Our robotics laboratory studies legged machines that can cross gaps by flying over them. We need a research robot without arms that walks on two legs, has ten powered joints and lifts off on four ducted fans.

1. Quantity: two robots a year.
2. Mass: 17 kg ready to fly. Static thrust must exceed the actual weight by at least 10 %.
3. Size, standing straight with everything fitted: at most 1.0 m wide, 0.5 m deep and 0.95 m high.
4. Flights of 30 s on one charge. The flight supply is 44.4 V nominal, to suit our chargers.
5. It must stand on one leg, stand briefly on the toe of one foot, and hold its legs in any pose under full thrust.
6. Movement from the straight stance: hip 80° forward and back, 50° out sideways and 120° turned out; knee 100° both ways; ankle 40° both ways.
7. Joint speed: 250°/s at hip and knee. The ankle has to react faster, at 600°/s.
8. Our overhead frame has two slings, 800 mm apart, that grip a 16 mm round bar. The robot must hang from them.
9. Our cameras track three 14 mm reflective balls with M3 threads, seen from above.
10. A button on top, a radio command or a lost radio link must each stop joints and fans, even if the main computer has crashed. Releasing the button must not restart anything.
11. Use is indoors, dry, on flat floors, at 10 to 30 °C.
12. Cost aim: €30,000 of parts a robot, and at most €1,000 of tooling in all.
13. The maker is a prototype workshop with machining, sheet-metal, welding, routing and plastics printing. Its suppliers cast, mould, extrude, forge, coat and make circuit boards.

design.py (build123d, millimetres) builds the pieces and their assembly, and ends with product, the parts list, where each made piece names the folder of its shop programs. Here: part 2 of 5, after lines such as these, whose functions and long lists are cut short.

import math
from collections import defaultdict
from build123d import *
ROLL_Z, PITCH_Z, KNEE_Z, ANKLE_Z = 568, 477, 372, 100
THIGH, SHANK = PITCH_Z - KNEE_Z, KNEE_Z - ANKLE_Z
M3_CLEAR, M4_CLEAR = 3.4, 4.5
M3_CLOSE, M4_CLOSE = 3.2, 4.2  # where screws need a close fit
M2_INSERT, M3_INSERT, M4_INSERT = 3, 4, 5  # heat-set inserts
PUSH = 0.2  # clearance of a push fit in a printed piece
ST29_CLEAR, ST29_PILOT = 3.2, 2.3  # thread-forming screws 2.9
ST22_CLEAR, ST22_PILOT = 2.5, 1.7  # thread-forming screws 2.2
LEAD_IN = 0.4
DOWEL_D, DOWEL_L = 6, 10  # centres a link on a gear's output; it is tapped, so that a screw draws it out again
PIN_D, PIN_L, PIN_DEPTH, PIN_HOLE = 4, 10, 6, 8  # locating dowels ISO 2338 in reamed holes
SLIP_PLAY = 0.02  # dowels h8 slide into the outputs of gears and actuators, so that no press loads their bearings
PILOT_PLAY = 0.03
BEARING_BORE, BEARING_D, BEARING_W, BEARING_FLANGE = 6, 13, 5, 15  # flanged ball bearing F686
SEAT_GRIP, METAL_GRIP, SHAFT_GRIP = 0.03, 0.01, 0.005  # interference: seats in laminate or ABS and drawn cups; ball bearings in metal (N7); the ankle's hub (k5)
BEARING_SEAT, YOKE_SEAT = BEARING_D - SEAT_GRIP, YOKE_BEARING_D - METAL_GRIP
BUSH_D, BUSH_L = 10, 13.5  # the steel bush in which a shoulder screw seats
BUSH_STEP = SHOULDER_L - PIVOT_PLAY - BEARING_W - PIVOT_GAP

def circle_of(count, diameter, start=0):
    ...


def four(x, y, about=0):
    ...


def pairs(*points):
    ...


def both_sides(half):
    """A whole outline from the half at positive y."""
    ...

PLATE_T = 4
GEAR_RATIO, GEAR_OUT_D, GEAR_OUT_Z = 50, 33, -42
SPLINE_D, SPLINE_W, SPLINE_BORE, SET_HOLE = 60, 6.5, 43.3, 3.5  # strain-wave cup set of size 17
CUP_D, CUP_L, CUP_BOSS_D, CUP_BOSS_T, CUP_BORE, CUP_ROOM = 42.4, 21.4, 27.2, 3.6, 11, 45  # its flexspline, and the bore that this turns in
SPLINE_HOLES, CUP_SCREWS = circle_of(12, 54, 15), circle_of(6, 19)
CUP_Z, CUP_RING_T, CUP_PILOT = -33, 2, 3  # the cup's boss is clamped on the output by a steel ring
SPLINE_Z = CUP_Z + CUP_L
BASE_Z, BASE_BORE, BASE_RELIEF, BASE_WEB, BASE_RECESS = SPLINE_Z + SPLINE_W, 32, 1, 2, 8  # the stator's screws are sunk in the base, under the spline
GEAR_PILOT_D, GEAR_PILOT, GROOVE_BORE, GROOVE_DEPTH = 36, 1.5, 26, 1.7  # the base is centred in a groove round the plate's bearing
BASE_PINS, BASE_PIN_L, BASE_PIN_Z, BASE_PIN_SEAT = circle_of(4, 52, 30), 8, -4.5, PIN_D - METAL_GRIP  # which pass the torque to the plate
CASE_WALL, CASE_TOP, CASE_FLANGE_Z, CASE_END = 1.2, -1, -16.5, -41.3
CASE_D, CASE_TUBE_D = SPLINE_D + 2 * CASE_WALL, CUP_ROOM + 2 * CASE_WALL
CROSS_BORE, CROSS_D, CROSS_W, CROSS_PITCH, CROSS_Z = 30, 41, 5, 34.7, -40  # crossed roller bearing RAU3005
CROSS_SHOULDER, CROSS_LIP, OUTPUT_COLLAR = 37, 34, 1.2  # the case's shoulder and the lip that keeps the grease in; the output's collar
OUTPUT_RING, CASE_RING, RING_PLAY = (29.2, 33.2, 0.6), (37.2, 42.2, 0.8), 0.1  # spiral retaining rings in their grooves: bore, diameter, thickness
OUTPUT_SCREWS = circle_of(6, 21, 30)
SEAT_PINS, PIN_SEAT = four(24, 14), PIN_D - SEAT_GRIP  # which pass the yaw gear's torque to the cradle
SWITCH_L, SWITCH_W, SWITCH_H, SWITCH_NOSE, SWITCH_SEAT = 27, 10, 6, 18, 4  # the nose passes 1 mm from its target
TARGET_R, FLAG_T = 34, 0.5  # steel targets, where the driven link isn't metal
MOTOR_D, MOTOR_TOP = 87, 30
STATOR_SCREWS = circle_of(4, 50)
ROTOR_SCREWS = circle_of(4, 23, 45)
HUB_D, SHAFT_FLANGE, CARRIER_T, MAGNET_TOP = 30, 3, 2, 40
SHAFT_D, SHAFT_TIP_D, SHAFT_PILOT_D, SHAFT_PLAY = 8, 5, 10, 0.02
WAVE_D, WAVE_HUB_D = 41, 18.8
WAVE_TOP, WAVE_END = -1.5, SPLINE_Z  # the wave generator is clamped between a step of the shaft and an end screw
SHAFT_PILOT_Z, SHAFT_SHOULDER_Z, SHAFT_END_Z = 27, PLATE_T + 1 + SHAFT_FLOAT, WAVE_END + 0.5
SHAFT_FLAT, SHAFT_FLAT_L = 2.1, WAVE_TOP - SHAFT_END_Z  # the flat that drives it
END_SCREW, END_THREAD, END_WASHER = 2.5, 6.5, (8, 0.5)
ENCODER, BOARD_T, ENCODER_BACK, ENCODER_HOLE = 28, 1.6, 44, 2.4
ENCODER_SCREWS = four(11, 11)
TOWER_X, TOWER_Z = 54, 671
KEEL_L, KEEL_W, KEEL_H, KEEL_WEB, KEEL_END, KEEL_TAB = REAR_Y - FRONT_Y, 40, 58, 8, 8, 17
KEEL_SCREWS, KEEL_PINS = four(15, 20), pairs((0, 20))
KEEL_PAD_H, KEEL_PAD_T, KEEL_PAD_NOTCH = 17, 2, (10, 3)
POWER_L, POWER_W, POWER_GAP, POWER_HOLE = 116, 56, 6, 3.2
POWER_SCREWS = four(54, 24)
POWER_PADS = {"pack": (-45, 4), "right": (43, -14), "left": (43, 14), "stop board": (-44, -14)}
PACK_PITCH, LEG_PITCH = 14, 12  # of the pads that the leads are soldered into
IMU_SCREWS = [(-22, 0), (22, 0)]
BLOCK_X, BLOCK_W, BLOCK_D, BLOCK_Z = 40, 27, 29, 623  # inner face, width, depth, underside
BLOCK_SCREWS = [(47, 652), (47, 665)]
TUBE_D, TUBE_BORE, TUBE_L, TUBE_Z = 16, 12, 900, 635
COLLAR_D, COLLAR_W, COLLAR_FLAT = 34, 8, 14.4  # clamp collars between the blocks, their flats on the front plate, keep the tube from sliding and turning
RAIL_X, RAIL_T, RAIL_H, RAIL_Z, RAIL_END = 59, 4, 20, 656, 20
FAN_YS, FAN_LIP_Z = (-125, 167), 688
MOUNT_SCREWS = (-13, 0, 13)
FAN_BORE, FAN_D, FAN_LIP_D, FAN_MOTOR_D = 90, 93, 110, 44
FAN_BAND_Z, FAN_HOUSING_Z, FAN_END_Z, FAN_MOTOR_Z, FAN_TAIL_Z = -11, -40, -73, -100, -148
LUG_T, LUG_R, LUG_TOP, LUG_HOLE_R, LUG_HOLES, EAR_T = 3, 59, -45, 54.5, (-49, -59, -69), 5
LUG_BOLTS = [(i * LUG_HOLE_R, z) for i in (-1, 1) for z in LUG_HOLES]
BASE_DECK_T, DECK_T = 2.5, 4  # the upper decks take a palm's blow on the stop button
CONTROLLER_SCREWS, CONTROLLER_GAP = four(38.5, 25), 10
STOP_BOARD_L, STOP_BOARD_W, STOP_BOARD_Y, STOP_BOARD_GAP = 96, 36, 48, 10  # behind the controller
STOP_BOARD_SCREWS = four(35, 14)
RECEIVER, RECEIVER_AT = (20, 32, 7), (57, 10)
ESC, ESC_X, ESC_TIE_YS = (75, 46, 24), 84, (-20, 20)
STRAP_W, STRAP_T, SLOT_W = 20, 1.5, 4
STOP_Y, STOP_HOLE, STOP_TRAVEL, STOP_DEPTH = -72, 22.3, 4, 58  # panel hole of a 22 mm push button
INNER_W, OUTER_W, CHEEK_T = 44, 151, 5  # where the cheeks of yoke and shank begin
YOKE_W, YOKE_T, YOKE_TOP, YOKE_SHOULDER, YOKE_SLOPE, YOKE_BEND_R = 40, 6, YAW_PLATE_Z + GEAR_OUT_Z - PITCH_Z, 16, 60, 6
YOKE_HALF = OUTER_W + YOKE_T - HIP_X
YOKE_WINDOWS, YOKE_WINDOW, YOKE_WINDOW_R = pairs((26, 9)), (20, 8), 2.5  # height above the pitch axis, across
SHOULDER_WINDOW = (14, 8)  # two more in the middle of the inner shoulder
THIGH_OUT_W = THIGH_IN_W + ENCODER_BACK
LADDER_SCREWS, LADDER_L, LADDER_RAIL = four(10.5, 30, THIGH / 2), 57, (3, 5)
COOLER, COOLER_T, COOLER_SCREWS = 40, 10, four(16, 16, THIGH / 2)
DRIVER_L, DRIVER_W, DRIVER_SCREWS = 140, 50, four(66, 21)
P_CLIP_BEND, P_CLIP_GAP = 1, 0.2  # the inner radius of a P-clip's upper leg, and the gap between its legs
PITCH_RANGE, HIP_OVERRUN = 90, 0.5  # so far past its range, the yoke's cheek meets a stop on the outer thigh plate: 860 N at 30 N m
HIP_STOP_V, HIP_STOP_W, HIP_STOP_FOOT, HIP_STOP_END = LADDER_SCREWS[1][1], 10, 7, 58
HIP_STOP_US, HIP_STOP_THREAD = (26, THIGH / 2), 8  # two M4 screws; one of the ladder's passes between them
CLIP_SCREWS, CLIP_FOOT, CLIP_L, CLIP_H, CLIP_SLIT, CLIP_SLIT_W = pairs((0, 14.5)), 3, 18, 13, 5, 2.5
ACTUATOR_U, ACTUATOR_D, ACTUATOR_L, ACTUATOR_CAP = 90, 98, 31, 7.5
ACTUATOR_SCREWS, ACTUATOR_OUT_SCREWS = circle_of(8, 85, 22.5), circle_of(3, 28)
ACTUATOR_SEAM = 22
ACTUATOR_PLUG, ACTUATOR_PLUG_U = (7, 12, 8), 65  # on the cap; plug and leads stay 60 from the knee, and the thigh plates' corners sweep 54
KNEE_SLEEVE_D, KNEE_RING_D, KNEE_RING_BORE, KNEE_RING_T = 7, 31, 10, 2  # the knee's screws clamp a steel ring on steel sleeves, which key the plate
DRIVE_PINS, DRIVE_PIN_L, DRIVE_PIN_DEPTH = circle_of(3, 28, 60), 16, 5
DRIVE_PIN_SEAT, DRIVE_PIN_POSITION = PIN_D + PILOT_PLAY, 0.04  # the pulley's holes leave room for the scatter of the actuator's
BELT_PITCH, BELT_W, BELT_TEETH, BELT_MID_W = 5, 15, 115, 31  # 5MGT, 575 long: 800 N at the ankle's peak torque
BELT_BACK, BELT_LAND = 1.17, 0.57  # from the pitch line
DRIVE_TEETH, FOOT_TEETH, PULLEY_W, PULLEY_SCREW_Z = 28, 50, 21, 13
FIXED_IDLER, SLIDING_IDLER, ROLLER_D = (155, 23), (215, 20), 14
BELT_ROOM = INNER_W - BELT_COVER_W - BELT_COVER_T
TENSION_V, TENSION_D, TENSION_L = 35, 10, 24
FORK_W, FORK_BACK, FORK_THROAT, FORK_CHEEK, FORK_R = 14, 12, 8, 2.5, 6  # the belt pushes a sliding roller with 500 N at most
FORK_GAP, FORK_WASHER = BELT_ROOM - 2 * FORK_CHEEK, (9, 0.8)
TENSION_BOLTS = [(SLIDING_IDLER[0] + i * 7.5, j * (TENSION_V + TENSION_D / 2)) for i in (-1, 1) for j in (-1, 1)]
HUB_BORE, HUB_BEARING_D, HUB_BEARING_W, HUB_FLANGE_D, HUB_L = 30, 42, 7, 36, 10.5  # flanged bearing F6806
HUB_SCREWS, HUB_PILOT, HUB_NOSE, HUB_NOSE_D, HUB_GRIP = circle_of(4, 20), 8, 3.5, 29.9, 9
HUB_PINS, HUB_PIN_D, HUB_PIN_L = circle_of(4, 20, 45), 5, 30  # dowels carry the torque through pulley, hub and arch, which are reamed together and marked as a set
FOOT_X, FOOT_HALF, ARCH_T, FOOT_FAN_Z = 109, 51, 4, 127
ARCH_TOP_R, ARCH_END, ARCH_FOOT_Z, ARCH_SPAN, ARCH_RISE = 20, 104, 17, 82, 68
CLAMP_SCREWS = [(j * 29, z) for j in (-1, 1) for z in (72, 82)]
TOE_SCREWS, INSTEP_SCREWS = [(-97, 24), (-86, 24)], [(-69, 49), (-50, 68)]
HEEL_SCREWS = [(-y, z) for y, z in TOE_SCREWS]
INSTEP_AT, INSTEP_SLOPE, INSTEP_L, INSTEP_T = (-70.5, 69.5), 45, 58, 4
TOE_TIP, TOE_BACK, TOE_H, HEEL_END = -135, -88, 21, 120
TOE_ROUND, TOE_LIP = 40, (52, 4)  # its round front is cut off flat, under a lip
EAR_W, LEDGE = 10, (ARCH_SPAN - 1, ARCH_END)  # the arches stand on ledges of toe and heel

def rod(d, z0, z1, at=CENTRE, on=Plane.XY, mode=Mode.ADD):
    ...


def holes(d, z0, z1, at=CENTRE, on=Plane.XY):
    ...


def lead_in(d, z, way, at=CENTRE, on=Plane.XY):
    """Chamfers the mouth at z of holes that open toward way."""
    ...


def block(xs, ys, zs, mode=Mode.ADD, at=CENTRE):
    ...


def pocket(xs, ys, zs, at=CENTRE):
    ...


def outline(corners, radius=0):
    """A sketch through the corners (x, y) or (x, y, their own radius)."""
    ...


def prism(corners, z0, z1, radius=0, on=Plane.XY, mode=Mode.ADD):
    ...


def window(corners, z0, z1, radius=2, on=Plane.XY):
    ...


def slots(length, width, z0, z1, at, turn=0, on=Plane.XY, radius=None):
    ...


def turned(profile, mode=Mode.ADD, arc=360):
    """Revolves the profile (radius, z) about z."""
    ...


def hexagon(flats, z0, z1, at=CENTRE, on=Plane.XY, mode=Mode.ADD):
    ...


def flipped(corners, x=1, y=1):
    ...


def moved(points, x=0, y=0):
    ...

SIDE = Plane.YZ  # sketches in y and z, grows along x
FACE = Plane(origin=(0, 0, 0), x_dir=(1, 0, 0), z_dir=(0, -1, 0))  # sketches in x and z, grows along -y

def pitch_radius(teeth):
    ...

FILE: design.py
def pulley(teeth, boss_d, height, dish_d, phase=0):
    """A flanged pulley for a 5MGT belt; z = 0 is its free face, and its first groove lies phase teeth from x."""
    tip, top = pitch_radius(teeth) - BELT_LAND, 2 * (BELT_MID_W - PULLEY_W) - 2
    root, flange = tip - 2.2, tip + 2.3
    with BuildSketch(Plane.XY.offset(2)) as wheel:
        Circle(tip)
        with PolarLocations(root + 3.4, teeth, phase * 360 / teeth):
            SlotOverall(6.8, 3.4, mode=Mode.SUBTRACT)
    turned([(0, 0), (flange - 0.5, 0), (flange, 0.5), (flange, 1.4), (tip, 2), (root - 0.5, 2), (root - 0.5, top), (tip, top), (flange, top + 0.6),
            (flange, top + 2), (boss_d / 2, top + 2), (boss_d / 2, height), (0, height)])
    extrude(wheel.sketch, top - 2)
    holes(2, 0, 1.5, circle_of(6, 2 * tip - 5, 30))
    holes(dish_d, 0, 1.5)


DRIVE_PULLEY_H = INNER_W + CHEEK_T - 1 - PULLEY_W


def make_drive_pulley():
    height = DRIVE_PULLEY_H
    with BuildPart() as wheel:
        pulley(DRIVE_TEETH, 36, height, 33)
        holes(10 + PUSH, 0, height)  # on the actuator's pilot
        lead_in(10 + PUSH, height, 1)
        holes(M4_CLEAR, 0, height, ACTUATOR_OUT_SCREWS)
        holes(7.6, 0, PULLEY_SCREW_Z, ACTUATOR_OUT_SCREWS)
        holes(DRIVE_PIN_SEAT, 0, height, DRIVE_PINS)
    return wheel.part


HUB_W = FOOT_X - FOOT_HALF - ARCH_T - HUB_L  # the inner face of the ankle hub's bearing


def make_foot_pulley():
    height = HUB_W - PULLEY_W
    with BuildPart() as wheel:
        pulley(FOOT_TEETH, 34, height, 52, 0.5)
        holes(HUB_PILOT, 0, height)
        holes(HUB_NOSE_D + PUSH, height - HUB_NOSE, height)
        lead_in(HUB_NOSE_D + PUSH, height, 1)
        holes(M4_CLEAR, 0, height, HUB_SCREWS)
        holes(7.6, 0, height - HUB_NOSE - HUB_GRIP, HUB_SCREWS)
        holes(HUB_PIN_D, 0, height, HUB_PINS)
    return wheel.part


def make_tension_block():
    """Spaces the belt cover and carries the screw that pushes a fork; x along the shank, y from its inner face."""
    bolts = [(u - SLIDING_IDLER[0], TENSION_D / 2) for u, v in TENSION_BOLTS if v > 0]
    with BuildPart() as tension:
        prism([(-TENSION_L / 2, 0), (TENSION_L / 2, 0), (TENSION_L / 2, TENSION_D, 4), (-TENSION_L / 2, TENSION_D, 4)], 0, BELT_ROOM)
        holes(M3_CLEAR, 0, BELT_ROOM, bolts)
        holes(M4_CLEAR, -TENSION_D, 0, [(0, BELT_ROOM / 2)], FACE)
        holes(M4_INSERT, -6, 0, [(0, BELT_ROOM / 2)], FACE)
    return tension.part


def make_fan_clamp():
    """Half a collar round a foot fan, in the fan's coordinates, with a pad for the arch at +x."""
    ankle, inside = ANKLE_Z - FOOT_FAN_Z, FAN_D / 2 + 0.2
    with BuildPart() as clamp:
        rod(2 * inside + 7, FAN_END_Z, ankle + 13)
        prism([(LUG_T / 2, FAN_END_Z), (FOOT_HALF, FAN_END_Z), (FOOT_HALF, ankle + 13), (42, ankle + 13), (10, LUG_TOP), (LUG_T / 2, LUG_TOP)], -LUG_R, LUG_R, on=FACE, mode=Mode.INTERSECT)
        prism([(-LUG_R, FAN_END_Z), (LUG_R, FAN_END_Z), (LUG_R, LUG_TOP, 4), (-LUG_R, LUG_TOP, 4)], LUG_T / 2, LUG_T / 2 + EAR_T, on=SIDE)
        pad = [(18, FAN_END_Z), (34, FAN_END_Z + 14), (34, ankle - 13), (16, ankle + 13)]
        prism(pad + flipped(pad, -1)[::-1], 30, FOOT_HALF, on=SIDE)
        holes(2 * inside, FAN_END_Z, 0)
        holes(37, 30, FOOT_HALF, [(0, ankle)], SIDE)  # clears the screw heads of the ankle pivots
        holes(ST29_PILOT, FOOT_HALF - 10, FOOT_HALF, moved(CLAMP_SCREWS, 0, -FOOT_FAN_Z), SIDE)
        holes(M3_CLEAR, 0, 10, LUG_BOLTS, SIDE)
    return clamp.part


def make_instep():
    """A lattice plate: y up the foot's slope, z = 0 its underside."""
    w, l = FOOT_HALF + ARCH_T, INSTEP_L / 2
    lean = math.radians(INSTEP_SLOPE)
    screws = [((y - INSTEP_AT[0]) * math.cos(lean) + (z - INSTEP_AT[1]) * math.sin(lean), (z - INSTEP_AT[1]) * math.cos(lean) - (y - INSTEP_AT[0]) * math.sin(lean)) for y, z in INSTEP_SCREWS]
    with BuildPart() as instep:
        prism(both_sides([(-w, l - 11), (-w + 22, l), (w - 22, l), (w, l - 11)]), 0, INSTEP_T, 2)
        block((-27, 27), (l - 3, l), (INSTEP_T, INSTEP_T + 5))
        block((-31, 31), (-l, -l + 3), (INSTEP_T, INSTEP_T + 3))
        for i in (-1, 1):
            prism([(-19, 0), (19, 0), (19, -20, 4), (-19, -20, 4)], i * (FOOT_HALF - 9), i * FOOT_HALF, on=SIDE)
            window([(i * 28, -18), (i * 28, 18), (i * 5, 0)], 0, INSTEP_T, 1.5)
            window([(-23, i * 21), (23, i * 21), (0, i * 3.5)], 0, INSTEP_T, 1.5)
        slots(28, 4, 0, INSTEP_T, [(-40, 0), (40, 0)], 90)
        slots(11, 4, 0, INSTEP_T, four(37, 19.5))
        slots(14, 32, INSTEP_T - 1, INSTEP_T, [(-42, 0), (42, 0)], radius=2)
        holes(ST29_PILOT, -FOOT_HALF, FOOT_HALF, screws, SIDE)
    return instep.part


def make_toe():
    w = FOOT_HALF
    with BuildPart() as toe:
        with BuildSketch():
            with Locations((0, -100)):
                Ellipse(w, TOE_ROUND)
                Rectangle(2 * w, 100, align=(Align.CENTER, Align.MIN), mode=Mode.SUBTRACT)
                Rectangle(2 * w, 100 + TOE_BACK, align=(Align.CENTER, Align.MIN))
        extrude(amount=TOE_H)
        pocket((-w, w), (TOE_TIP - TOE_ROUND, TOE_TIP), (0, TOE_H))
        prism([(-TOE_LIP[0] / 2 + 2, TOE_TIP), (TOE_LIP[0] / 2 - 2, TOE_TIP), (TOE_LIP[0] / 2, TOE_TIP + TOE_LIP[1]), (-TOE_LIP[0] / 2, TOE_TIP + TOE_LIP[1])], TOE_H, TOE_H + 4)
        block((-13, 13), (TOE_BACK - 4, TOE_BACK), (TOE_H, TOE_H + 8))
        for i in (-1, 1):
            prism([(-100, 0), (-81, 0), (-81, 30, 3), (-100, 30, 3)], i * (w - EAR_W), i * w, on=SIDE)
            prism([(i * (w - 2), -LEDGE[0]), (i * (w + ARCH_T), -LEDGE[0]), (i * (w + ARCH_T), 5 - LEDGE[1]), (i * (w - 2), -4 - LEDGE[1])], 0, ARCH_FOOT_Z)
            window([(i * 14, -97), (i * 39, -97), (i * 31, -117)], 0, TOE_H)
            holes(ST29_PILOT, i * (w - EAR_W), i * w, TOE_SCREWS, SIDE)
        window([(-7, -107), (7, -107), (22, -124), (-22, -124)], 0, TOE_H)
        slots(9, 2, -TOE_TIP - 8, -TOE_TIP, [(-16, 10), (16, 10)], on=FACE)
    return toe.part


def make_heel():
    w = FOOT_HALF
    with BuildPart() as heel:
        for i in (-1, 1):
            prism([(81, 0), (HEEL_END, 0, 2), (HEEL_END, 30, 2), (81, 30, 2)], i * (w - 28), i * w, on=SIDE)
            block((i * w, i * (w + ARCH_T)), (LEDGE[0], HEEL_END - 2), (0, ARCH_FOOT_Z))
            holes(ST29_PILOT, i * (w - EAR_W), i * w, HEEL_SCREWS, SIDE)
        block((-w + 28, w - 28), (HEEL_END - 32, HEEL_END - 4), (16, 30))
        holes(16, -HEEL_END, 16 - HEEL_END, [(-w + 14, 15), (w - 14, 15)], FACE)
    return heel.part


def make_fan_mount():
    """Joins a waist fan's lug to a rail, in the fan's coordinates."""
    rail, ear = RAIL_Z - FAN_LIP_Z, LUG_T / 2 + EAR_T
    with BuildPart() as mount:
        half = [(ear, FAN_END_Z), (ear, LUG_TOP), (ear + 3, rail - RAIL_H / 2), (18, rail - RAIL_H / 2), (18, rail + RAIL_H / 2, 2)]
        prism(half + flipped(half, -1)[::-1], 42, RAIL_X, on=SIDE)
        holes(FAN_D + 0.4, FAN_END_Z, 0)
        pocket((40, RAIL_X), (-(LUG_T + PUSH) / 2, (LUG_T + PUSH) / 2), (FAN_END_Z, LUG_TOP + 0.3))
        holes(M3_CLEAR, -ear, ear, LUG_BOLTS, FACE)
        holes(ST29_PILOT, RAIL_X - 10, RAIL_X, [(y, rail) for y in MOUNT_SCREWS], SIDE)
    return mount.part


def make_corner_block():
    """Holds a rail and the safety tube, and carries the cage; x and z as on the robot, y from its middle."""
    half, post, bore = BLOCK_D / 2, RAIL_X + RAIL_T / 2, TUBE_D / 2 + 0.15
    roof = [(5.7, TUBE_Z), (5.7, TUBE_Z + 5.7), (3, TUBE_Z + 8.4)]
    with BuildPart() as corner:
        prism(both_sides([(BLOCK_X, half), (BLOCK_X + BLOCK_W, half)]), BLOCK_Z, TOWER_Z, 1.5)
        pocket((RAIL_X - PUSH, RAIL_X + RAIL_T + PUSH), (-half, half), (RAIL_Z - RAIL_H / 2 - PUSH, RAIL_Z + RAIL_H / 2 + PUSH))
        holes(2 * bore, BLOCK_X, BLOCK_X + BLOCK_W, [(0, TUBE_Z)], SIDE)
        window(roof + flipped(roof, -1)[::-1], BLOCK_X, BLOCK_X + BLOCK_W, 0, SIDE)  # lets the bore print without supports
        holes(M3_CLEAR, -half, half, [(post, TUBE_Z)], FACE)
        holes(M3_INSERT, TOWER_Z - 4, TOWER_Z, [(post, 0)])
        holes(ST29_CLEAR, RAIL_X, BLOCK_X + BLOCK_W, [(0, RAIL_Z)], SIDE)
        holes(ST29_PILOT, RAIL_X - 10, RAIL_X, [(0, RAIL_Z)], SIDE)
        for j in (-1, 1):
            holes(ST29_PILOT, j * (half - 10), j * half, BLOCK_SCREWS, FACE)
    return corner.part


# ================================================================ metal pieces

KEEL_WINDOWS, KEEL_WINDOW, KEEL_R = [(-40, 0), (0, 0), (40, 0)], (33, 36), 4.5


def make_keel():
    """x along the keel, y up from the roll axes, z across the robot."""
    l, h, inner = KEEL_L / 2, KEEL_H / 2, KEEL_L / 2 - KEEL_END
    with BuildPart() as keel:
        block((-l, l), (-h, h), (-KEEL_W / 2, KEEL_W / 2))
        for k in (-1, 1):
            pocket((-inner, inner), (-h, h), (k * KEEL_WEB / 2, k * KEEL_W))
            pocket((-l, l), (KEEL_TAB - h, h - KEEL_TAB), (k * KEEL_WEB / 2, k * KEEL_W))
            holes(4, k * inner, k * l, [(y, z) for z, y in KEEL_SCREWS], SIDE)
            holes(PIN_D, k * (l - PIN_HOLE), k * l, [(y, z) for z, y in KEEL_PINS], SIDE)
        slots(*KEEL_WINDOW, -KEEL_W, KEEL_W, KEEL_WINDOWS, radius=KEEL_R)
        holes(3, -KEEL_WEB / 2, KEEL_WEB / 2, POWER_SCREWS)
        holes(3, -h, 7 - h, IMU_SCREWS, FACE)
    return keel.part


def make_keel_pad():
    with BuildPart() as pad:
        prism(both_sides([(-KEEL_W / 2 - 1, KEEL_PAD_H / 2), (KEEL_W / 2 + 1, KEEL_PAD_H / 2)]), 0, KEEL_PAD_T, 2)
        slots(KEEL_PAD_NOTCH[0], 2 * KEEL_PAD_NOTCH[1], 0, KEEL_PAD_T, [(0, KEEL_PAD_H / 2)], radius=2)
        holes(M4_CLEAR, 0, KEEL_PAD_T, [(x, 0) for x, y in KEEL_SCREWS if y > 0])
    return pad.part


def make_home_flag():  # clamped between the roll output and the cradle
    with BuildPart() as flag:
        prism(both_sides([(0, 5, 0), (TARGET_R + 4, 5)]), 0, FLAG_T, 1)
        rod(GEAR_OUT_D, 0, FLAG_T)
        holes(M4_CLOSE, 0, FLAG_T, OUTPUT_SCREWS)
        holes(DOWEL_D + 0.3, 0, FLAG_T)
    return flag.part


def make_knee_ring():
    with BuildPart() as ring:
        rod(KNEE_RING_D, 0, KNEE_RING_T)
        holes(KNEE_RING_BORE, 0, KNEE_RING_T)
        holes(M4_CLEAR, 0, KNEE_RING_T, OUTPUT_SCREWS)
    return ring.part


HIP_STOP_U = YOKE_W / 2 / math.cos(math.radians(HIP_OVERRUN)) + (HIP_STOP_V + HIP_STOP_W / 2) * math.tan(math.radians(HIP_OVERRUN))
HIP_STOP_H = OUTER_W + YOKE_T - THIGH_OUT_W - PLATE_T
HIP_STOP_PROFILE = [(HIP_STOP_U, 0), (HIP_STOP_END, 0), (HIP_STOP_END, HIP_STOP_FOOT, 2), (38, HIP_STOP_FOOT, 3), (27, HIP_STOP_H, 2), (HIP_STOP_U, HIP_STOP_H)]

def make_hip_stop():
    """A horn that meets the yoke's outer cheek, on a long foot; x along the thigh, y up from the outer plate."""
    with BuildPart() as stop:
        prism(HIP_STOP_PROFILE, -HIP_STOP_W / 2, HIP_STOP_W / 2)
        holes(4, -HIP_STOP_THREAD, 0, [(u, 0) for u in HIP_STOP_US], FACE)
        holes(ST29_CLEAR, -HIP_STOP_H, 0, [(LADDER_SCREWS[0][0], 0)], FACE)
    return stop.part


def make_idler_fork():
    """Holds a roller's post between its cheeks. A screw at each end clamps post and cheek to the slotted plate or cover, and the tension screw backs the fork."""
    half = FORK_W / 2
    with BuildPart() as fork:
        prism([(-half, FORK_BACK), (half, FORK_BACK), (half, -half, FORK_R), (-half, -half, FORK_R)], 0, BELT_ROOM)
        pocket((-half, half), (-half, FORK_THROAT), (FORK_CHEEK, FORK_CHEEK + FORK_GAP))
        holes(M3_CLOSE, 0, BELT_ROOM)
    return fork.part


YOKE_KNEE = YOKE_TOP - YOKE_SHOULDER * math.tan(math.radians(YOKE_SLOPE))  # where a shoulder meets its cheek
OUTER_SHOULDER, INNER_SHOULDER = (Plane(origin=(i * (YOKE_HALF - YOKE_SHOULDER / 2), 0, (YOKE_TOP + YOKE_KNEE) / 2),
                                        x_dir=(i * math.cos(math.radians(YOKE_SLOPE)), 0, -math.sin(math.radians(YOKE_SLOPE))),
                                        z_dir=(i * math.sin(math.radians(YOKE_SLOPE)), 0, math.cos(math.radians(YOKE_SLOPE)))) for i in (1, -1))
YOKE_CLIP = OUTER_SHOULDER.shift_origin(OUTER_SHOULDER.origin + 5 * OUTER_SHOULDER.x_dir)


def make_hip_yoke():
    """A bent strap: its top on the yaw output, its inner cheek on the pitch output, a bearing in its outer cheek at +x."""
    t, r = YOKE_T, YOKE_W / 2
    upper, lower = (t * math.tan(math.radians(a / 2)) for a in (YOKE_SLOPE, 90 - YOKE_SLOPE))
    outside = [(YOKE_HALF, -r), (YOKE_HALF, YOKE_KNEE, YOKE_BEND_R + t), (YOKE_HALF - YOKE_SHOULDER, YOKE_TOP, YOKE_BEND_R + t)]
    inside = [(YOKE_HALF - t, -r), (YOKE_HALF - t, YOKE_KNEE - lower, YOKE_BEND_R), (YOKE_HALF - YOKE_SHOULDER - upper, YOKE_TOP - t, YOKE_BEND_R)]
    with BuildPart() as yoke:
        prism(outside + flipped(outside, -1)[::-1] + flipped(inside, -1) + inside[::-1], -r, r, on=FACE)
        with BuildSketch(SIDE):
            Circle(r)
            Rectangle(YOKE_W, 2 * YOKE_TOP, align=(Align.CENTER, Align.MIN))
        extrude(amount=YOKE_HALF, both=True, mode=Mode.INTERSECT)
        slots(*YOKE_WINDOW, -YOKE_HALF, YOKE_HALF, [(v, z) for z, v in YOKE_WINDOWS], 90, SIDE, YOKE_WINDOW_R)
        slots(*SHOULDER_WINDOW, -t, 0, [(0, v) for _, v in YOKE_WINDOWS], 0, INNER_SHOULDER, YOKE_WINDOW_R)
        holes(M4_CLEAR, YOKE_TOP - t, YOKE_TOP, OUTPUT_SCREWS)
        holes(DOWEL_D, YOKE_TOP - t, YOKE_TOP)
        holes(M4_CLEAR, -YOKE_HALF, 0, [(v, u) for u, v in OUTPUT_SCREWS], SIDE)
        holes(DOWEL_D, -YOKE_HALF, 0, on=SIDE)
        holes(YOKE_SEAT, 0, YOKE_HALF, on=SIDE)
        holes(3, -t, 0, CLIP_SCREWS, YOKE_CLIP)
    return yoke.part


BASE_OUTSIDE = [(GEAR_PILOT_D / 2 - LEAD_IN, GEAR_PILOT), (GEAR_PILOT_D / 2, GEAR_PILOT - LEAD_IN), (GEAR_PILOT_D / 2, 0), (SPLINE_D / 2, 0),
                (SPLINE_D / 2, BASE_Z + LEAD_IN), (SPLINE_D / 2 - LEAD_IN, BASE_Z)]
BASE_INSIDE = [(CUP_ROOM / 2, BASE_Z), (CUP_ROOM / 2, BASE_Z + BASE_RELIEF), (BASE_BORE / 2, BASE_Z + BASE_RELIEF), (BASE_BORE / 2, GEAR_PILOT)]


def make_gear_base():
    """Lies on the motor plate, with its pilot in the groove; the circular spline and the case are screwed to it."""
    with BuildPart() as base:
        turned(BASE_OUTSIDE + BASE_INSIDE)
        holes(BASE_RECESS, BASE_Z, -BASE_WEB, STATOR_SCREWS)
        holes(M4_CLEAR, BASE_Z, 0, STATOR_SCREWS)
        holes(3, BASE_Z, 0, SPLINE_HOLES)
        holes(BASE_PIN_SEAT, BASE_Z, 0, BASE_PINS)
    return base.part


CASE_BORE, CROSS_SEAT, CASE_PIN_SEAT = SPLINE_D + PILOT_PLAY, CROSS_D + SLIP_PLAY, PIN_D + PILOT_PLAY
CASE_OUTSIDE = [(CASE_TUBE_D / 2 - LEAD_IN, CASE_END), (CASE_TUBE_D / 2, CASE_END + LEAD_IN), (CASE_TUBE_D / 2, CASE_FLANGE_Z),
                (CASE_D / 2 - LEAD_IN, CASE_FLANGE_Z), (CASE_D / 2, CASE_FLANGE_Z + LEAD_IN), (CASE_D / 2, CASE_TOP)]
CASE_INSIDE = [(CASE_BORE / 2 + LEAD_IN, CASE_TOP), (CASE_BORE / 2, CASE_TOP - LEAD_IN), (CASE_BORE / 2, SPLINE_Z), (CUP_ROOM / 2, SPLINE_Z), (CUP_ROOM / 2, CUP_Z),
               (CROSS_SEAT / 2 + 0.3, CUP_Z), (CROSS_SEAT / 2, CUP_Z - 0.3), (CROSS_SEAT / 2, CROSS_Z), (CROSS_SHOULDER / 2, CROSS_Z), (CROSS_SHOULDER / 2 - 0.3, CROSS_Z - 0.3),
               (CROSS_LIP / 2, CROSS_Z - 0.3), (CROSS_LIP / 2, CASE_END)]


def make_gear_case():
    """One bore of its rim centres the circular spline on the base; its tube holds the output bearing."""
    with BuildPart() as case:
        turned(CASE_OUTSIDE + CASE_INSIDE)
        holes(CASE_RING[1], CROSS_Z + CROSS_W, CROSS_Z + CROSS_W + CASE_RING[2] + RING_PLAY)
        holes(M3_CLEAR, CASE_FLANGE_Z, SPLINE_Z, SPLINE_HOLES)
        holes(CASE_PIN_SEAT, CASE_FLANGE_Z, SPLINE_Z, SEAT_PINS)
    return case.part


OUTPUT_SEAT, OUTPUT_PILOT = CROSS_BORE - SLIP_PLAY, CUP_BORE - SLIP_PLAY
OUTPUT_FRONT = [(OUTPUT_SEAT / 2 - 0.3, GEAR_OUT_Z), (OUTPUT_SEAT / 2, GEAR_OUT_Z + 0.3), (OUTPUT_SEAT / 2, CROSS_Z + CROSS_W), (GEAR_OUT_D / 2, CROSS_Z + CROSS_W)]
OUTPUT_BACK = [(GEAR_OUT_D / 2, CROSS_Z + CROSS_W + OUTPUT_COLLAR), (CUP_BOSS_D / 2, CROSS_Z + CROSS_W + OUTPUT_COLLAR), (CUP_BOSS_D / 2, CUP_Z), (OUTPUT_PILOT / 2, CUP_Z),
               (OUTPUT_PILOT / 2, CUP_Z + CUP_PILOT - LEAD_IN), (OUTPUT_PILOT / 2 - LEAD_IN, CUP_Z + CUP_PILOT)]


def make_gear_output():
    """Turns in the output bearing; the flexspline is screwed to its back and the link to its face."""
    with BuildPart() as output:
        turned([(0, GEAR_OUT_Z), *OUTPUT_FRONT, *OUTPUT_BACK, (0, CUP_Z + CUP_PILOT)])
        low = CROSS_Z - OUTPUT_RING[2] - RING_PLAY
        turned([(OUTPUT_RING[0] / 2, low), (GEAR_OUT_D / 2, low), (GEAR_OUT_D / 2, CROSS_Z), (OUTPUT_RING[0] / 2, CROSS_Z)], Mode.SUBTRACT)
        holes(4, GEAR_OUT_Z, CUP_Z, OUTPUT_SCREWS)
        holes(3, GEAR_OUT_Z, CUP_Z, CUP_SCREWS)
        holes(DOWEL_D, GEAR_OUT_Z, GEAR_OUT_Z + PIN_DEPTH)
        lead_in(DOWEL_D, GEAR_OUT_Z, -1)
    return output.part


def make_cup_ring():
    with BuildPart() as ring:
        rod(CUP_BOSS_D, 0, CUP_RING_T)
        holes(CUP_BORE, 0, CUP_RING_T)
        holes(M3_CLEAR, 0, CUP_RING_T, CUP_SCREWS)
    return ring.part


SHAFT_PROFILE = [(SHAFT_TIP_D / 2 - 0.5, SHAFT_END_Z), ((SHAFT_TIP_D - SHAFT_PLAY) / 2, SHAFT_END_Z + 0.5), ((SHAFT_TIP_D - SHAFT_PLAY) / 2, WAVE_TOP),
                 ((BEARING_BORE - SHAFT_PLAY) / 2, WAVE_TOP), ((BEARING_BORE - SHAFT_PLAY) / 2, SHAFT_SHOULDER_Z), (SHAFT_D / 2, SHAFT_SHOULDER_Z), (SHAFT_D / 2, SHAFT_PILOT_Z - 1),
                 ((SHAFT_PILOT_D - SHAFT_PLAY) / 2, SHAFT_PILOT_Z), ((SHAFT_PILOT_D - SHAFT_PLAY) / 2, MOTOR_TOP), (HUB_D / 2, MOTOR_TOP), (HUB_D / 2, MOTOR_TOP + SHAFT_FLANGE)]


def make_stepped_shaft():
    with BuildPart() as shaft:
        turned([(0, SHAFT_END_Z), *SHAFT_PROFILE, (0, MOTOR_TOP + SHAFT_FLANGE)])
        pocket((SHAFT_FLAT, SHAFT_D), (-SHAFT_D, SHAFT_D), (SHAFT_END_Z, SHAFT_END_Z + SHAFT_FLAT_L))
        holes(END_SCREW, SHAFT_END_Z, SHAFT_END_Z + END_THREAD)
        holes(M3_CLEAR, MOTOR_TOP, MOTOR_TOP + SHAFT_FLANGE, ROTOR_SCREWS)
    return shaft.part


HUB_SPIGOT, HUB_PIN_SEAT = 3, HUB_PIN_D - METAL_GRIP
HUB_PROFILE = [(HUB_NOSE_D / 2 - 0.5, -HUB_NOSE), (HUB_NOSE_D / 2, 0.5 - HUB_NOSE), (HUB_NOSE_D / 2, 0),
               ((HUB_BORE + SHAFT_GRIP) / 2, 0.5), ((HUB_BORE + SHAFT_GRIP) / 2, HUB_BEARING_W),
               (HUB_BORE / 2 + 1.5, HUB_BEARING_W), (HUB_FLANGE_D / 2, HUB_BEARING_W + 1.5), (HUB_FLANGE_D / 2, HUB_L), (HUB_PILOT / 2 - 0.05, HUB_L),
               (HUB_PILOT / 2 - 0.05, HUB_L + HUB_SPIGOT - 0.5), (HUB_PILOT / 2 - 0.55, HUB_L + HUB_SPIGOT)]


def make_ankle_hub():  # carries the belt's torque through the shank's bearing to the foot
    with BuildPart() as hub:
        turned([(0, -HUB_NOSE), *HUB_PROFILE, (0, HUB_L + HUB_SPIGOT)])
        holes(4, -HUB_NOSE, HUB_L, HUB_SCREWS)
        holes(HUB_PIN_SEAT, -HUB_NOSE, HUB_L, HUB_PINS)
    return hub.part


BUSH_PROFILE = [((BUSH_D - PILOT_PLAY) / 2 - LEAD_IN, 0), ((BUSH_D - PILOT_PLAY) / 2, -LEAD_IN), ((BUSH_D - PILOT_PLAY) / 2, LEAD_IN - BUSH_L), ((BUSH_D - PILOT_PLAY) / 2 - LEAD_IN, -BUSH_L)]


def make_pivot_bush():
    """z = 0 is its nose. A shoulder screw is guided in its bore, and is tightened against the step."""
    with BuildPart() as bush:
        turned([(0, 0), *BUSH_PROFILE, (0, -BUSH_L)])
        holes(BEARING_BORE, -BUSH_STEP, 0)
        lead_in(BEARING_BORE, 0, 1)
        holes(5, -BUSH_L, 0)
    return bush.part


NEEDLE_D, NEEDLE_W = 10, 9  # needle bearing HK0609
NEEDLE_SEAT = NEEDLE_D - SEAT_GRIP
FIXED_ROLLER_L, SLIDING_ROLLER_L = BELT_ROOM - 0.6, FORK_GAP - 0.6
FIXED_ROLLER = [(9, -FIXED_ROLLER_L / 2), (9, 2 - FIXED_ROLLER_L / 2), (ROLLER_D / 2, 4 - FIXED_ROLLER_L / 2)]
SLIDING_ROLLER = [(ROLLER_D / 2 - 0.5, -SLIDING_ROLLER_L / 2), (ROLLER_D / 2, 0.5 - SLIDING_ROLLER_L / 2)]


def roller(half):
    with BuildPart() as wheel:
        turned([(NEEDLE_SEAT / 2, half[0][1]), *half, *flipped(half, 1, -1)[::-1], (NEEDLE_SEAT / 2, -half[0][1])])
        lead_in(NEEDLE_SEAT, -half[0][1], 1)
    return wheel.part


def make_fixed_roller():
    return roller(FIXED_ROLLER)


def make_sliding_roller():
    return roller(SLIDING_ROLLER)


# ================================================================ circuit boards

def make_encoder_board():
    """The sensor's side is up; it faces the magnet."""
    with BuildPart() as board:
        block((-ENCODER / 2, ENCODER / 2), (-ENCODER / 2, ENCODER / 2), (0, BOARD_T))
        holes(ENCODER_HOLE, 0, BOARD_T, ENCODER_SCREWS)
    return board.part


def make_power_board():  # a relay and a fuse for each leg, and the controller's own fuse
    with BuildPart() as board:
        block((-POWER_L / 2, POWER_L / 2), (-POWER_W / 2, POWER_W / 2), (0, BOARD_T))
        holes(POWER_HOLE, 0, BOARD_T, POWER_SCREWS)
        holes(4.4, 0, BOARD_T, moved([(i * PACK_PITCH / 2, 0) for i in (-1, 1)], *POWER_PADS["pack"]))
        holes(3.75, 0, BOARD_T, [(POWER_PADS[side][0] + i * LEG_PITCH / 2, POWER_PADS[side][1]) for side in ("right", "left") for i in (-1, 1)])
    return board.part


def make_stop_board():  # the stop circuit's latch, and the relays in the four throttle lines
    with BuildPart() as board:
        block((-STOP_BOARD_L / 2, STOP_BOARD_L / 2), (-STOP_BOARD_W / 2, STOP_BOARD_W / 2), (0, BOARD_T))
        holes(POWER_HOLE, 0, BOARD_T, STOP_BOARD_SCREWS)
    return board.part


# ================================================================ bought units

def make_circular_spline():
    with BuildPart() as spline:
        rod(SPLINE_D, SPLINE_Z, BASE_Z)
        chamfer(spline.edges().filter_by(GeomType.CIRCLE), 0.6)
        holes(SPLINE_BORE, SPLINE_Z, BASE_Z)
        holes(SET_HOLE, SPLINE_Z, BASE_Z, SPLINE_HOLES)
    return spline.part


def make_flexspline():
    """A thin cup with teeth round its mouth and a boss in its floor."""
    r, boss, floor, wall, corner = CUP_D / 2, CUP_BOSS_D / 2, CUP_Z + 0.3, 0.5, 1.8
    teeth = SPLINE_BORE / 2 - 0.2
    with BuildPart() as cup:
        turned([(0, CUP_Z), (boss, CUP_Z), (boss, floor), (r - corner, floor), (r, floor + corner), (r, SPLINE_Z - wall), (teeth, SPLINE_Z), (teeth, BASE_Z),
                (r - wall, BASE_Z), (r - wall, floor + corner + wall / 2), (r - corner - wall / 2, floor + wall), (boss, floor + wall), (boss, CUP_Z + CUP_BOSS_T), (0, CUP_Z + CUP_BOSS_T)])
        holes(CUP_BORE, CUP_Z, CUP_Z + CUP_BOSS_T)
        lead_in(CUP_BORE, CUP_Z, -1)
        holes(SET_HOLE, CUP_Z, CUP_Z + CUP_BOSS_T, CUP_SCREWS)
    return cup.part


def make_wave_generator():
    """Cam and bearing on a hub; it comes loose with the gear, and goes onto the motor's shaft first."""
    r, top = WAVE_D / 2, BASE_Z - 0.3
    with BuildPart() as wave:
        turned([(SHAFT_TIP_D / 2, WAVE_END), (r - 0.3, WAVE_END), (r, WAVE_END + 0.3), (r, top), (WAVE_HUB_D / 2, top), (WAVE_HUB_D / 2, WAVE_TOP), (SHAFT_TIP_D / 2, WAVE_TOP)])
        block((SHAFT_FLAT + SHAFT_PLAY, 4), (-2, 2), (WAVE_END, WAVE_TOP))
    return wave.part


def make_output_bearing_outer_ring():
    bore, middle = CROSS_PITCH / 2 + 0.25, CROSS_Z + CROSS_W / 2
    with BuildPart() as ring:
        rod(CROSS_D, CROSS_Z, CROSS_Z + CROSS_W)
        chamfer(ring.edges().filter_by(GeomType.CIRCLE), 0.3)
        turned([(0, CROSS_Z), (bore, CROSS_Z), (bore, middle - 1.4), (bore + 1.4, middle), (bore, middle + 1.4), (bore, CROSS_Z + CROSS_W), (0, CROSS_Z + CROSS_W)], Mode.SUBTRACT)
    return ring.part


def make_output_bearing_inner_ring():
    r, middle = CROSS_PITCH / 2 - 0.25, CROSS_Z + CROSS_W / 2
    with BuildPart() as ring:
        turned([(CROSS_BORE / 2, CROSS_Z + 0.3), (CROSS_BORE / 2 + 0.3, CROSS_Z), (r, CROSS_Z), (r, middle - 1.65), (r + 1.65, middle), (r, middle + 1.65), (r, CROSS_Z + CROSS_W),
                (CROSS_BORE / 2 + 0.3, CROSS_Z + CROSS_W), (CROSS_BORE / 2, CROSS_Z + CROSS_W - 0.3)])
    return ring.part


def make_motor_stator():
    """Its bore is centred on the flange of the plate's bearing."""
    bore = (BEARING_FLANGE + PILOT_PLAY) / 2
    with BuildPart() as stator:
        with BuildSketch(Plane.XY.offset(9.6)):
            Circle(30)
            with PolarLocations(34, 18):
                Rectangle(11, 9)
        extrude(amount=11.4)
        holes(44, 11.5, 21)
        turned([(bore + 0.3, PLATE_T), (29, PLATE_T), (29, 11.5), (14, 11.5), (14, 24.9), (bore, 24.9), (bore, PLATE_T + 0.3)])
        holes(2 * bore, PLATE_T, 21)
        holes(15.1, 6.5, 24.9)
        holes(4, PLATE_T, 11.5, STATOR_SCREWS)
    return stator.part


def make_motor_rotor():
    r = MOTOR_D / 2
    with BuildPart() as rotor:
        turned([(SHAFT_PILOT_D / 2, 7), (7.5, 7), (7.5, 25), (16, 25), (34, 22), (40.5, 22), (40.5, 13), (r, 13), (r, 23), (r - 1, 24), (34, 24), (16, 28.5), (16, MOTOR_TOP), (SHAFT_PILOT_D / 2, MOTOR_TOP)])
        holes(13, 21, MOTOR_TOP, circle_of(8, 54, 22.5))
        holes(3, 25, MOTOR_TOP, ROTOR_SCREWS)
    return rotor.part


def make_proximity_switch():
    """Its screw is at the origin and its sensing nose at +x."""
    with BuildPart() as switch:
        prism(both_sides([(SWITCH_NOSE - SWITCH_L, SWITCH_W / 2), (SWITCH_NOSE, SWITCH_W / 2)]), 0, SWITCH_H, 1)
        holes(ST22_CLEAR, 0, SWITCH_H)
        holes(5, SWITCH_SEAT, SWITCH_H)
        holes(2.5, SWITCH_H - 0.5, SWITCH_H, [(7, 0)])  # its lamp
        rod(4, SWITCH_NOSE - SWITCH_L - 2, SWITCH_NOSE - SWITCH_L, [(0, SWITCH_H / 2)], SIDE)  # the lead's grommet
    return switch.part


def make_actuator_case():
    """z = 0 is the mounting face; the driver lies under the cap at the back."""
    r = ACTUATOR_D / 2
    with BuildPart() as case:
        turned([(18.6, 0), (r - 1, 0), (r, 1), (r, ACTUATOR_L - 1), (r - 1, ACTUATOR_L), (35, ACTUATOR_L), (35, ACTUATOR_L + ACTUATOR_CAP, 2), (0, ACTUATOR_L + ACTUATOR_CAP), (0, 10.1), (18.6, 10.1)])
        turned([(r, ACTUATOR_SEAM - 0.4), (r - 0.4, ACTUATOR_SEAM), (r, ACTUATOR_SEAM + 0.4)], Mode.SUBTRACT)
        for turn in (-135, 135):
            holes(4, r - 2, r, [(0, ACTUATOR_SEAM + 4)], SIDE.rotated((0, 0, turn)))
        holes(10, 0, 2, circle_of(8, 55))
        holes(3, 0, 7, ACTUATOR_SCREWS)
        holes(3, ACTUATOR_L - 7, ACTUATOR_L, ACTUATOR_SCREWS)
    return case.part


def make_actuator_plug():
    """Two supply pins and the CAN pair, in one keyed body."""
    l, w, h = ACTUATOR_PLUG
    with BuildPart() as plug:
        prism(both_sides([(-l / 2, w / 2 - 2.5), (2.5 - l / 2, w / 2), (l / 2, w / 2)]), 0, h)
    return plug.part


def make_actuator_output():
    with BuildPart() as output:
        rod(37, -1, 10)
        rod(9.9, -4, -1)
        holes(4, -1, 7, ACTUATOR_OUT_SCREWS)
        holes(PIN_D, -1, DRIVE_PIN_DEPTH - 1, DRIVE_PINS)
    return output.part


def make_fan_lip():
    r, bore = FAN_D / 2, FAN_BORE / 2
    with BuildPart() as lip:
        with BuildSketch(Plane.XZ):
            with BuildLine():
                Polyline((FAN_LIP_D / 2, 0), (FAN_LIP_D / 2, -1.2))
                TangentArc((r, FAN_BAND_Z), (FAN_LIP_D / 2, -1.2), tangent=(0, 1))
                Line((r, FAN_BAND_Z), (bore, FAN_BAND_Z))
                TangentArc((bore, FAN_BAND_Z), (FAN_LIP_D / 2, 0), tangent=(0, 1))
            make_face()
        revolve(axis=Axis.Z)
    return lip.part


def make_fan_shroud():
    """The rotor's shroud, with the nose cone on its inlet struts."""
    with BuildPart() as shroud:
        with BuildSketch(Plane.XZ):
            with BuildLine():
                Polyline((0, 21), (0, -16), (13, -16))
                TangentArc((13, -16), (0, 21), tangent=(0, 1))
            make_face()
        revolve(axis=Axis.Z)
        for turn in (0, 60, 120):
            rod(2, -FAN_D / 2 + 0.5, FAN_D / 2 - 0.5, [(0, -13)], SIDE.rotated((0, 0, turn)))
        turned([(FAN_BORE / 2, FAN_BAND_Z), (FAN_D / 2, FAN_BAND_Z), (FAN_D / 2, FAN_HOUSING_Z), (FAN_BORE / 2, FAN_HOUSING_Z)])
    return shroud.part


def make_fan_housing():
    """Duct with two lugs at x, guide vanes and the motor's can."""
    with BuildPart() as housing:
        prism([(-LUG_R, FAN_END_Z), (LUG_R, FAN_END_Z), (LUG_R, LUG_TOP, 4), (-LUG_R, LUG_TOP, 4)], -LUG_T / 2, LUG_T / 2, on=FACE)
        rod(FAN_D, FAN_END_Z, FAN_HOUSING_Z)
        holes(FAN_BORE, FAN_END_Z, FAN_HOUSING_Z)
        with Locations((0, 0, (FAN_END_Z + FAN_HOUSING_Z) / 2)):
            with PolarLocations(33, 7, 13):
                Box(25, 1.2, 26)
        rod(FAN_MOTOR_D, FAN_END_Z, FAN_HOUSING_Z)
        holes(8.1, -60, FAN_HOUSING_Z)
        holes(M3_CLEAR, -LUG_T, LUG_T, LUG_BOLTS, FACE)
    return housing.part


def make_fan_rotor():
    with BuildPart() as rotor:
        turned([(0, -17), (13, -17), (FAN_MOTOR_D / 2 - 1, -23), (FAN_MOTOR_D / 2 - 1, FAN_HOUSING_Z + 0.5), (4, FAN_HOUSING_Z + 0.5), (4, -59.9), (0, -59.9)])
        with Locations((0, 0, -31)):
            with PolarLocations(31.5, 12):
                Box(25, 19, 1.2, rotation=(45, 0, 0))
    return rotor.part


def make_fan_motor():
    with BuildPart() as motor:
        turned([(0, FAN_END_Z), (FAN_MOTOR_D / 2, FAN_END_Z), (FAN_MOTOR_D / 2, FAN_MOTOR_Z, 2), (0, FAN_MOTOR_Z)])
    return motor.part


def make_fan_tail():
    with BuildPart() as tail:
        with BuildSketch(Plane.XZ):
            with BuildLine():
                Polyline((12, FAN_TAIL_Z), (0, FAN_TAIL_Z), (0, FAN_END_Z), (FAN_MOTOR_D / 2, FAN_END_Z), (FAN_MOTOR_D / 2, FAN_MOTOR_Z - 4))
                TangentArc((FAN_MOTOR_D / 2, FAN_MOTOR_Z - 4), (12, FAN_TAIL_Z), tangent=(0, -1))
            make_face()
        revolve(axis=Axis.Z)
        holes(20, FAN_TAIL_Z, FAN_MOTOR_Z - 10)
        r = FAN_MOTOR_D / 2
        turned([(r, FAN_MOTOR_Z + 0.5), (r - 0.5, FAN_MOTOR_Z), (r, FAN_MOTOR_Z - 0.5)], Mode.SUBTRACT)  # the seam between motor and cone
    return tail.part


def make_pack(size, cells):
    """Pouch cells in a sleeve, stacked along z."""
    l, w, h = size
    with BuildPart() as pack:
        prism([(-w / 2, 0), (w / 2, 0), (w / 2, h), (-w / 2, h)], -l / 2, l / 2, 2, SIDE)
        for k in range(1, cells):
            pocket((-l / 2, l / 2), (-0.4, 0.4), (k * h / cells - 0.4, k * h / cells + 0.4), pairs((0, w / 2)))
    return pack.part


def make_balance_plug():
    """Seven poles in a row along x; it lies on z = 0."""
    with BuildPart() as plug:
        block((-9, 9), (-4, 4), (0, 4))
        pocket((-0.6, 0.6), (-2.5, 1), (3, 4), [(2.5 * k, 0) for k in range(-3, 4)])
    return plug.part


def make_receiver():
    l, w, h = RECEIVER
    with BuildPart() as receiver:
        prism(both_sides([(-l / 2, w / 2), (l / 2, w / 2)]), 0, h, 2)
        pocket((-8, 8), (w / 2 - 6, w / 2), (1.5, h - 1.5))
    return receiver.part


def make_speed_controller():
    """Lies on z = 0, fins up."""
    l, w, h = ESC
    with BuildPart() as esc:
        prism(both_sides([(-l / 2, w / 2), (l / 2, w / 2)]), 0, h, 3)
        pocket((-l / 2, l / 2), (-1.5, 1.5), (h - 6, h), [(0, 5 * k) for k in range(-3, 4)])
    return esc.part


def make_motor_driver():
    """Two-axis brushless driver: capacitors down the middle, motor terminals along one edge."""
    with BuildPart() as driver:
        block((-DRIVER_L / 2, DRIVER_L / 2), (-DRIVER_W / 2, DRIVER_W / 2), (0, BOARD_T))
        rod(10, BOARD_T, BOARD_T + 10, [(16 * k - 56, 0) for k in range(8)])
        block((-12, 12), (13, 24), (BOARD_T, BOARD_T + 10), at=[(-42, 0), (0, 0), (42, 0)])
        block((-4, 4), (-13, -7), (BOARD_T, BOARD_T + 1.2), at=[(-48, 0), (-16, 0), (16, 0), (48, 0)])
        block((-4.5, 4.5), (-14, -6.5), (BOARD_T, BOARD_T + 6), at=[(-60, 0), (60, 0)])  # CAN, in and out
        holes(ST29_CLEAR, 0, BOARD_T, DRIVER_SCREWS)
    return driver.part


def make_signal_plug():
    with BuildPart() as plug:
        block((-21, 21), (-4.5, 4.5), (0, 12))
        pocket((-17, 17), (-4.5, 4.5), (9, 10))
    return plug.part


def make_controller():
    with BuildPart() as board:
        prism(both_sides([(-42.5, 29), (42.5, 29)]), 0, BOARD_T, 3)
        block((-10, 10), (-10, 10), (BOARD_T, BOARD_T + 1.5))
        block((-30, 30), (-3, 3), (BOARD_T, BOARD_T + 8), at=pairs((0, 25)))
        block((-4, 4), (-8, 8), (BOARD_T, BOARD_T + 8), at=[(-37, 0), (37, 0)])
        holes(3.2, 0, BOARD_T, CONTROLLER_SCREWS)
    return board.part


def make_inertial_unit():
    with BuildPart() as imu:
        prism(both_sides([(-26, 6), (26, 6)]), 0, 3, 3)
        prism(both_sides([(-17, 17), (17, 17)]), 0, 20, 3)
        holes(M3_CLEAR, 0, 3, IMU_SCREWS)
    return imu.part


def make_cooling_fan():
    with BuildPart() as fan:
        prism(both_sides([(-COOLER / 2, COOLER / 2), (COOLER / 2, COOLER / 2)]), 0, COOLER_T, 3)
        holes(COOLER - 2, 0, COOLER_T)
        rod(20, 0, COOLER_T - 1)
        block((-19.5, 19.5), (-1, 1), (0, 1.5))
        with Locations((0, 0, 5.5)):
            with PolarLocations(13.5, 7):
                Box(9, 7, 0.8, rotation=(40, 0, 0))
        holes(M3_CLEAR, 0, COOLER_T, moved(COOLER_SCREWS, -THIGH / 2))
    return fan.part


def make_stop_body():
    """z = 0 is the panel's face."""
    with BuildPart() as body:
        turned([(9.1, 12), (16, 12), (16, 0), (11, 0), (11, -13), (0, -13), (0, 2), (9.1, 2)])
    return body.part


def make_stop_head():
    with BuildPart() as head:
        turned([(0, 2 + STOP_TRAVEL), (9, 2 + STOP_TRAVEL), (9, 12 + STOP_TRAVEL), (16.2, 12 + STOP_TRAVEL), (16.2, 10), (18.5, 10), (18.5, 22), (20, 23), (20, 30, 4), (0, 31)])
        holes(2, 24, 31, circle_of(32, 41))
    return head.part


def make_stop_nut():
    with BuildPart() as nut:
        rod(29, -DECK_T - 6, -DECK_T)
        holes(3, -DECK_T - 6, -DECK_T, circle_of(8, 29))
        holes(22, -DECK_T - 6, -DECK_T)
    return nut.part


def make_stop_contacts():
    with BuildPart() as contacts:
        prism(both_sides([(-15, 14), (15, 14)]), -25, -13, 2)
        prism([(-16, -25), (16, -25), (16, -51, 3), (-16, -51, 3)], -12, 12, on=FACE)
        pocket((-1, 1), (-12, -11), (-38, -33), [(-11, 0), (11, 0)])
        prism([(-15, -15), (-15, -24), (-21, -31), (-23, -29), (-18, -15)], -4, 4, on=FACE)  # the latch that frees the block
        block((-2, 2), (-0.4, 0.4), (-STOP_DEPTH, -51), at=[(-6, -4), (6, -4)])
    return contacts.part


def make_marker():
    with BuildPart() as marker:
        rod(9, 0, 7)
        rod(5, 7, 10)
        with Locations((0, 0, 16)):
            Sphere(7)
        holes(3, 0, 6.5)
    return marker.part


def make_safety_tube():
    with BuildPart() as tube:
        rod(TUBE_D, -TUBE_L / 2, TUBE_L / 2)
        holes(TUBE_BORE, -TUBE_L / 2, TUBE_L / 2)
    return tube.part

def make_clamp_collar():
    """Slit at +x, with the screw that draws it shut; its flat is at -x."""
    screw = [((TUBE_D + COLLAR_D) / 4, COLLAR_W / 2)]
    with BuildPart() as collar:
        rod(COLLAR_D, 0, COLLAR_W)
        chamfer(collar.edges().filter_by(GeomType.CIRCLE), LEAD_IN)
        holes(TUBE_D, 0, COLLAR_W)
        pocket((0, COLLAR_D), (-0.6, 0.6), (0, COLLAR_W))
        pocket((-COLLAR_D, -COLLAR_FLAT), (-COLLAR_D, COLLAR_D), (0, COLLAR_W))
        holes(6, 3.5, COLLAR_D, screw, FACE)
        rod(3, -6.5, 3.5, screw, FACE)
        rod(5.5, 3.5, 6.5, screw, FACE)
        hexagon(2.5, 4.5, 6.5, screw, FACE, Mode.SUBTRACT)
    return collar.part


def make_strap(length, height, width, thickness=STRAP_T):
    """A closed band round a bundle of that length and height, centred on the origin."""
    with BuildPart() as strap:
        with BuildSketch():
            RectangleRounded(length + 2 * thickness, height + 2 * thickness, thickness)
            Rectangle(length, height, mode=Mode.SUBTRACT)
        extrude(amount=width / 2, both=True)
    return strap.part


def make_p_clip(d, width, t, hole, reach):
    """The bundle runs along y, above x = 0; the screw is at +x."""
    r, bend, end = (d + t) / 2, P_CLIP_BEND + t / 2, reach + width / 2  # to the middle of the band: the loop, the upper leg's bend
    middle, upper = r + t / 2, 1.5 * t + P_CLIP_GAP
    fall = math.degrees(math.asin((middle - upper - bend) / (r + bend)))
    start = (r + bend) * math.cos(math.radians(fall))
    with BuildPart() as clip:
        with BuildLine(Plane.XZ) as path:
            Line((end, t / 2), (0, t / 2))
            CenterArc((0, middle), r, -90, -270 - fall)
            CenterArc((start, upper + bend), bend, 180 - fall, 90 + fall)
            Line((start, upper), (end, upper))
        with BuildSketch(Plane(origin=(end, 0, t / 2), x_dir=(0, 1, 0), z_dir=(-1, 0, 0))):
            Rectangle(width, t)
        sweep(path=path.line)
        holes(hole, 0, upper + t, [(reach, 0)])
        fillet(clip.edges().filter_by(Axis.Z).group_by(Axis.X)[-1], 0.4 * width)
    return clip.part


def make_strap_buckle():
    """A steel loop with a middle bar; it lies on z = 0, and the strap runs along x."""
    with BuildPart() as buckle:
        prism(both_sides([(-8, STRAP_W / 2 + 2.5), (8, STRAP_W / 2 + 2.5)]), 0, 1.5, 3)
        slots(4.5, STRAP_W + 1, 0, 1.5, [(-3.5, 0), (3.5, 0)], radius=1.5)
    return buckle.part


def make_bullet_plugs(length, d, wire):
    """A fan's three bullet plugs in their sleeves, side by side; the leads run along z."""
    spots = [(k * (d - 0.5), 0) for k in (-1, 0, 1)]
    with BuildPart() as plugs:
        rod(d, 4 - length / 2, length / 2 - 4, spots)
        rod(wire + 1.2, -length / 2, length / 2, spots)
        holes(wire, -length / 2, length / 2, spots)
    return plugs.part


def make_power_plug(length, width, height, wire):
    """A mated, keyed pair of XT plugs; its two leads run along z."""
    with BuildPart() as plug:
        prism(both_sides([(-width / 2, height / 2), (width / 2 - 2.5, height / 2), (width / 2, height / 2 - 2.5)]), -length / 2, length / 2)
        pocket((-width / 2 + 3, width / 2 - 4), (-0.5, 0.5), (-length / 2 + 3, -2), pairs((0, height / 2)))
        holes(wire, -length / 2, length / 2, [(-width / 4 + 0.4, 0), (width / 4 - 0.4, 0)])
    return plug.part


def make_fuse(length, width, height, wire):
    """A fuse link between two cable lugs, in its sleeve; the lead runs along z."""
    with BuildPart() as fuse:
        prism(both_sides([(-width / 2, height / 2), (width / 2, height / 2)]), -length / 2, length / 2, 3)
        holes(wire, -length / 2, length / 2)
    return fuse.part


def belt_runs():
    """Half of the belt's pitch line, from the top of the drive pulley to the bottom of the foot pulley:
    each wheel's centre, its radius (negative for a roller on the back), and the belt's heading onto it and off it."""
    back = -(ROLLER_D / 2 + BELT_BACK)
    wheels = [(ACTUATOR_U, 0, pitch_radius(DRIVE_TEETH)), (*FIXED_IDLER, back), (*SLIDING_IDLER, back), (SHANK, 0, pitch_radius(FOOT_TEETH))]
    headings = [math.atan2(b[1] - a[1], b[0] - a[0]) + math.asin((b[2] - a[2]) / math.dist(a[:2], b[:2])) for a, b in zip(wheels, wheels[1:])]
    headings = [math.pi / 2, *headings, -math.pi / 2]
    return [(*wheel, on, off) for wheel, on, off in zip(wheels, headings, headings[1:])]


def belt_point(run, heading, out, ahead=0):
    u, v, r = run[:3]
    return (u - (r + out) * math.sin(heading) + ahead * math.cos(heading), v + (r + out) * math.cos(heading) + ahead * math.sin(heading))


def make_belt():
    runs = belt_runs()
    spans = [math.dist(belt_point(a, a[4], 0), belt_point(b, b[3], 0)) for a, b in zip(runs, runs[1:])] + [0]
    pitch = 2 * (sum(spans) + sum(r[2] * (r[3] - r[4]) for r in runs)) / BELT_TEETH

    def along(s, out):
        for run, span in zip(runs, spans):
            wrap = run[2] * (run[3] - run[4])
            if s <= wrap or not span:
                return belt_point(run, run[3] - s / run[2], out)
            if s <= wrap + span:
                return belt_point(run, run[4], out, s - wrap)
            s -= wrap + span

    tooth = [(-1.55, 0), (-0.8, 1.8), (0.8, 1.8), (1.55, 0)]
    inside = [along(k * pitch + s, 0.03 - BELT_LAND - depth) for k in range((BELT_TEETH + 1) // 2) for s, depth in tooth if k * pitch + s > 0]
    with BuildPart() as belt:
        with BuildSketch():
            with BuildLine():
                for run, following in zip(runs, runs[1:] + [None]):
                    ThreePointArc(*(belt_point(run, h, BELT_BACK) for h in (run[3], (run[3] + run[4]) / 2, run[4])))
                    if following:
                        Line(belt_point(run, run[4], BELT_BACK), belt_point(following, following[3], BELT_BACK))
                mirror(about=Plane.XZ)
            make_face()
            add(outline(both_sides(inside)), mode=Mode.SUBTRACT)
        extrude(amount=BELT_W / 2, both=True)
    return belt.part
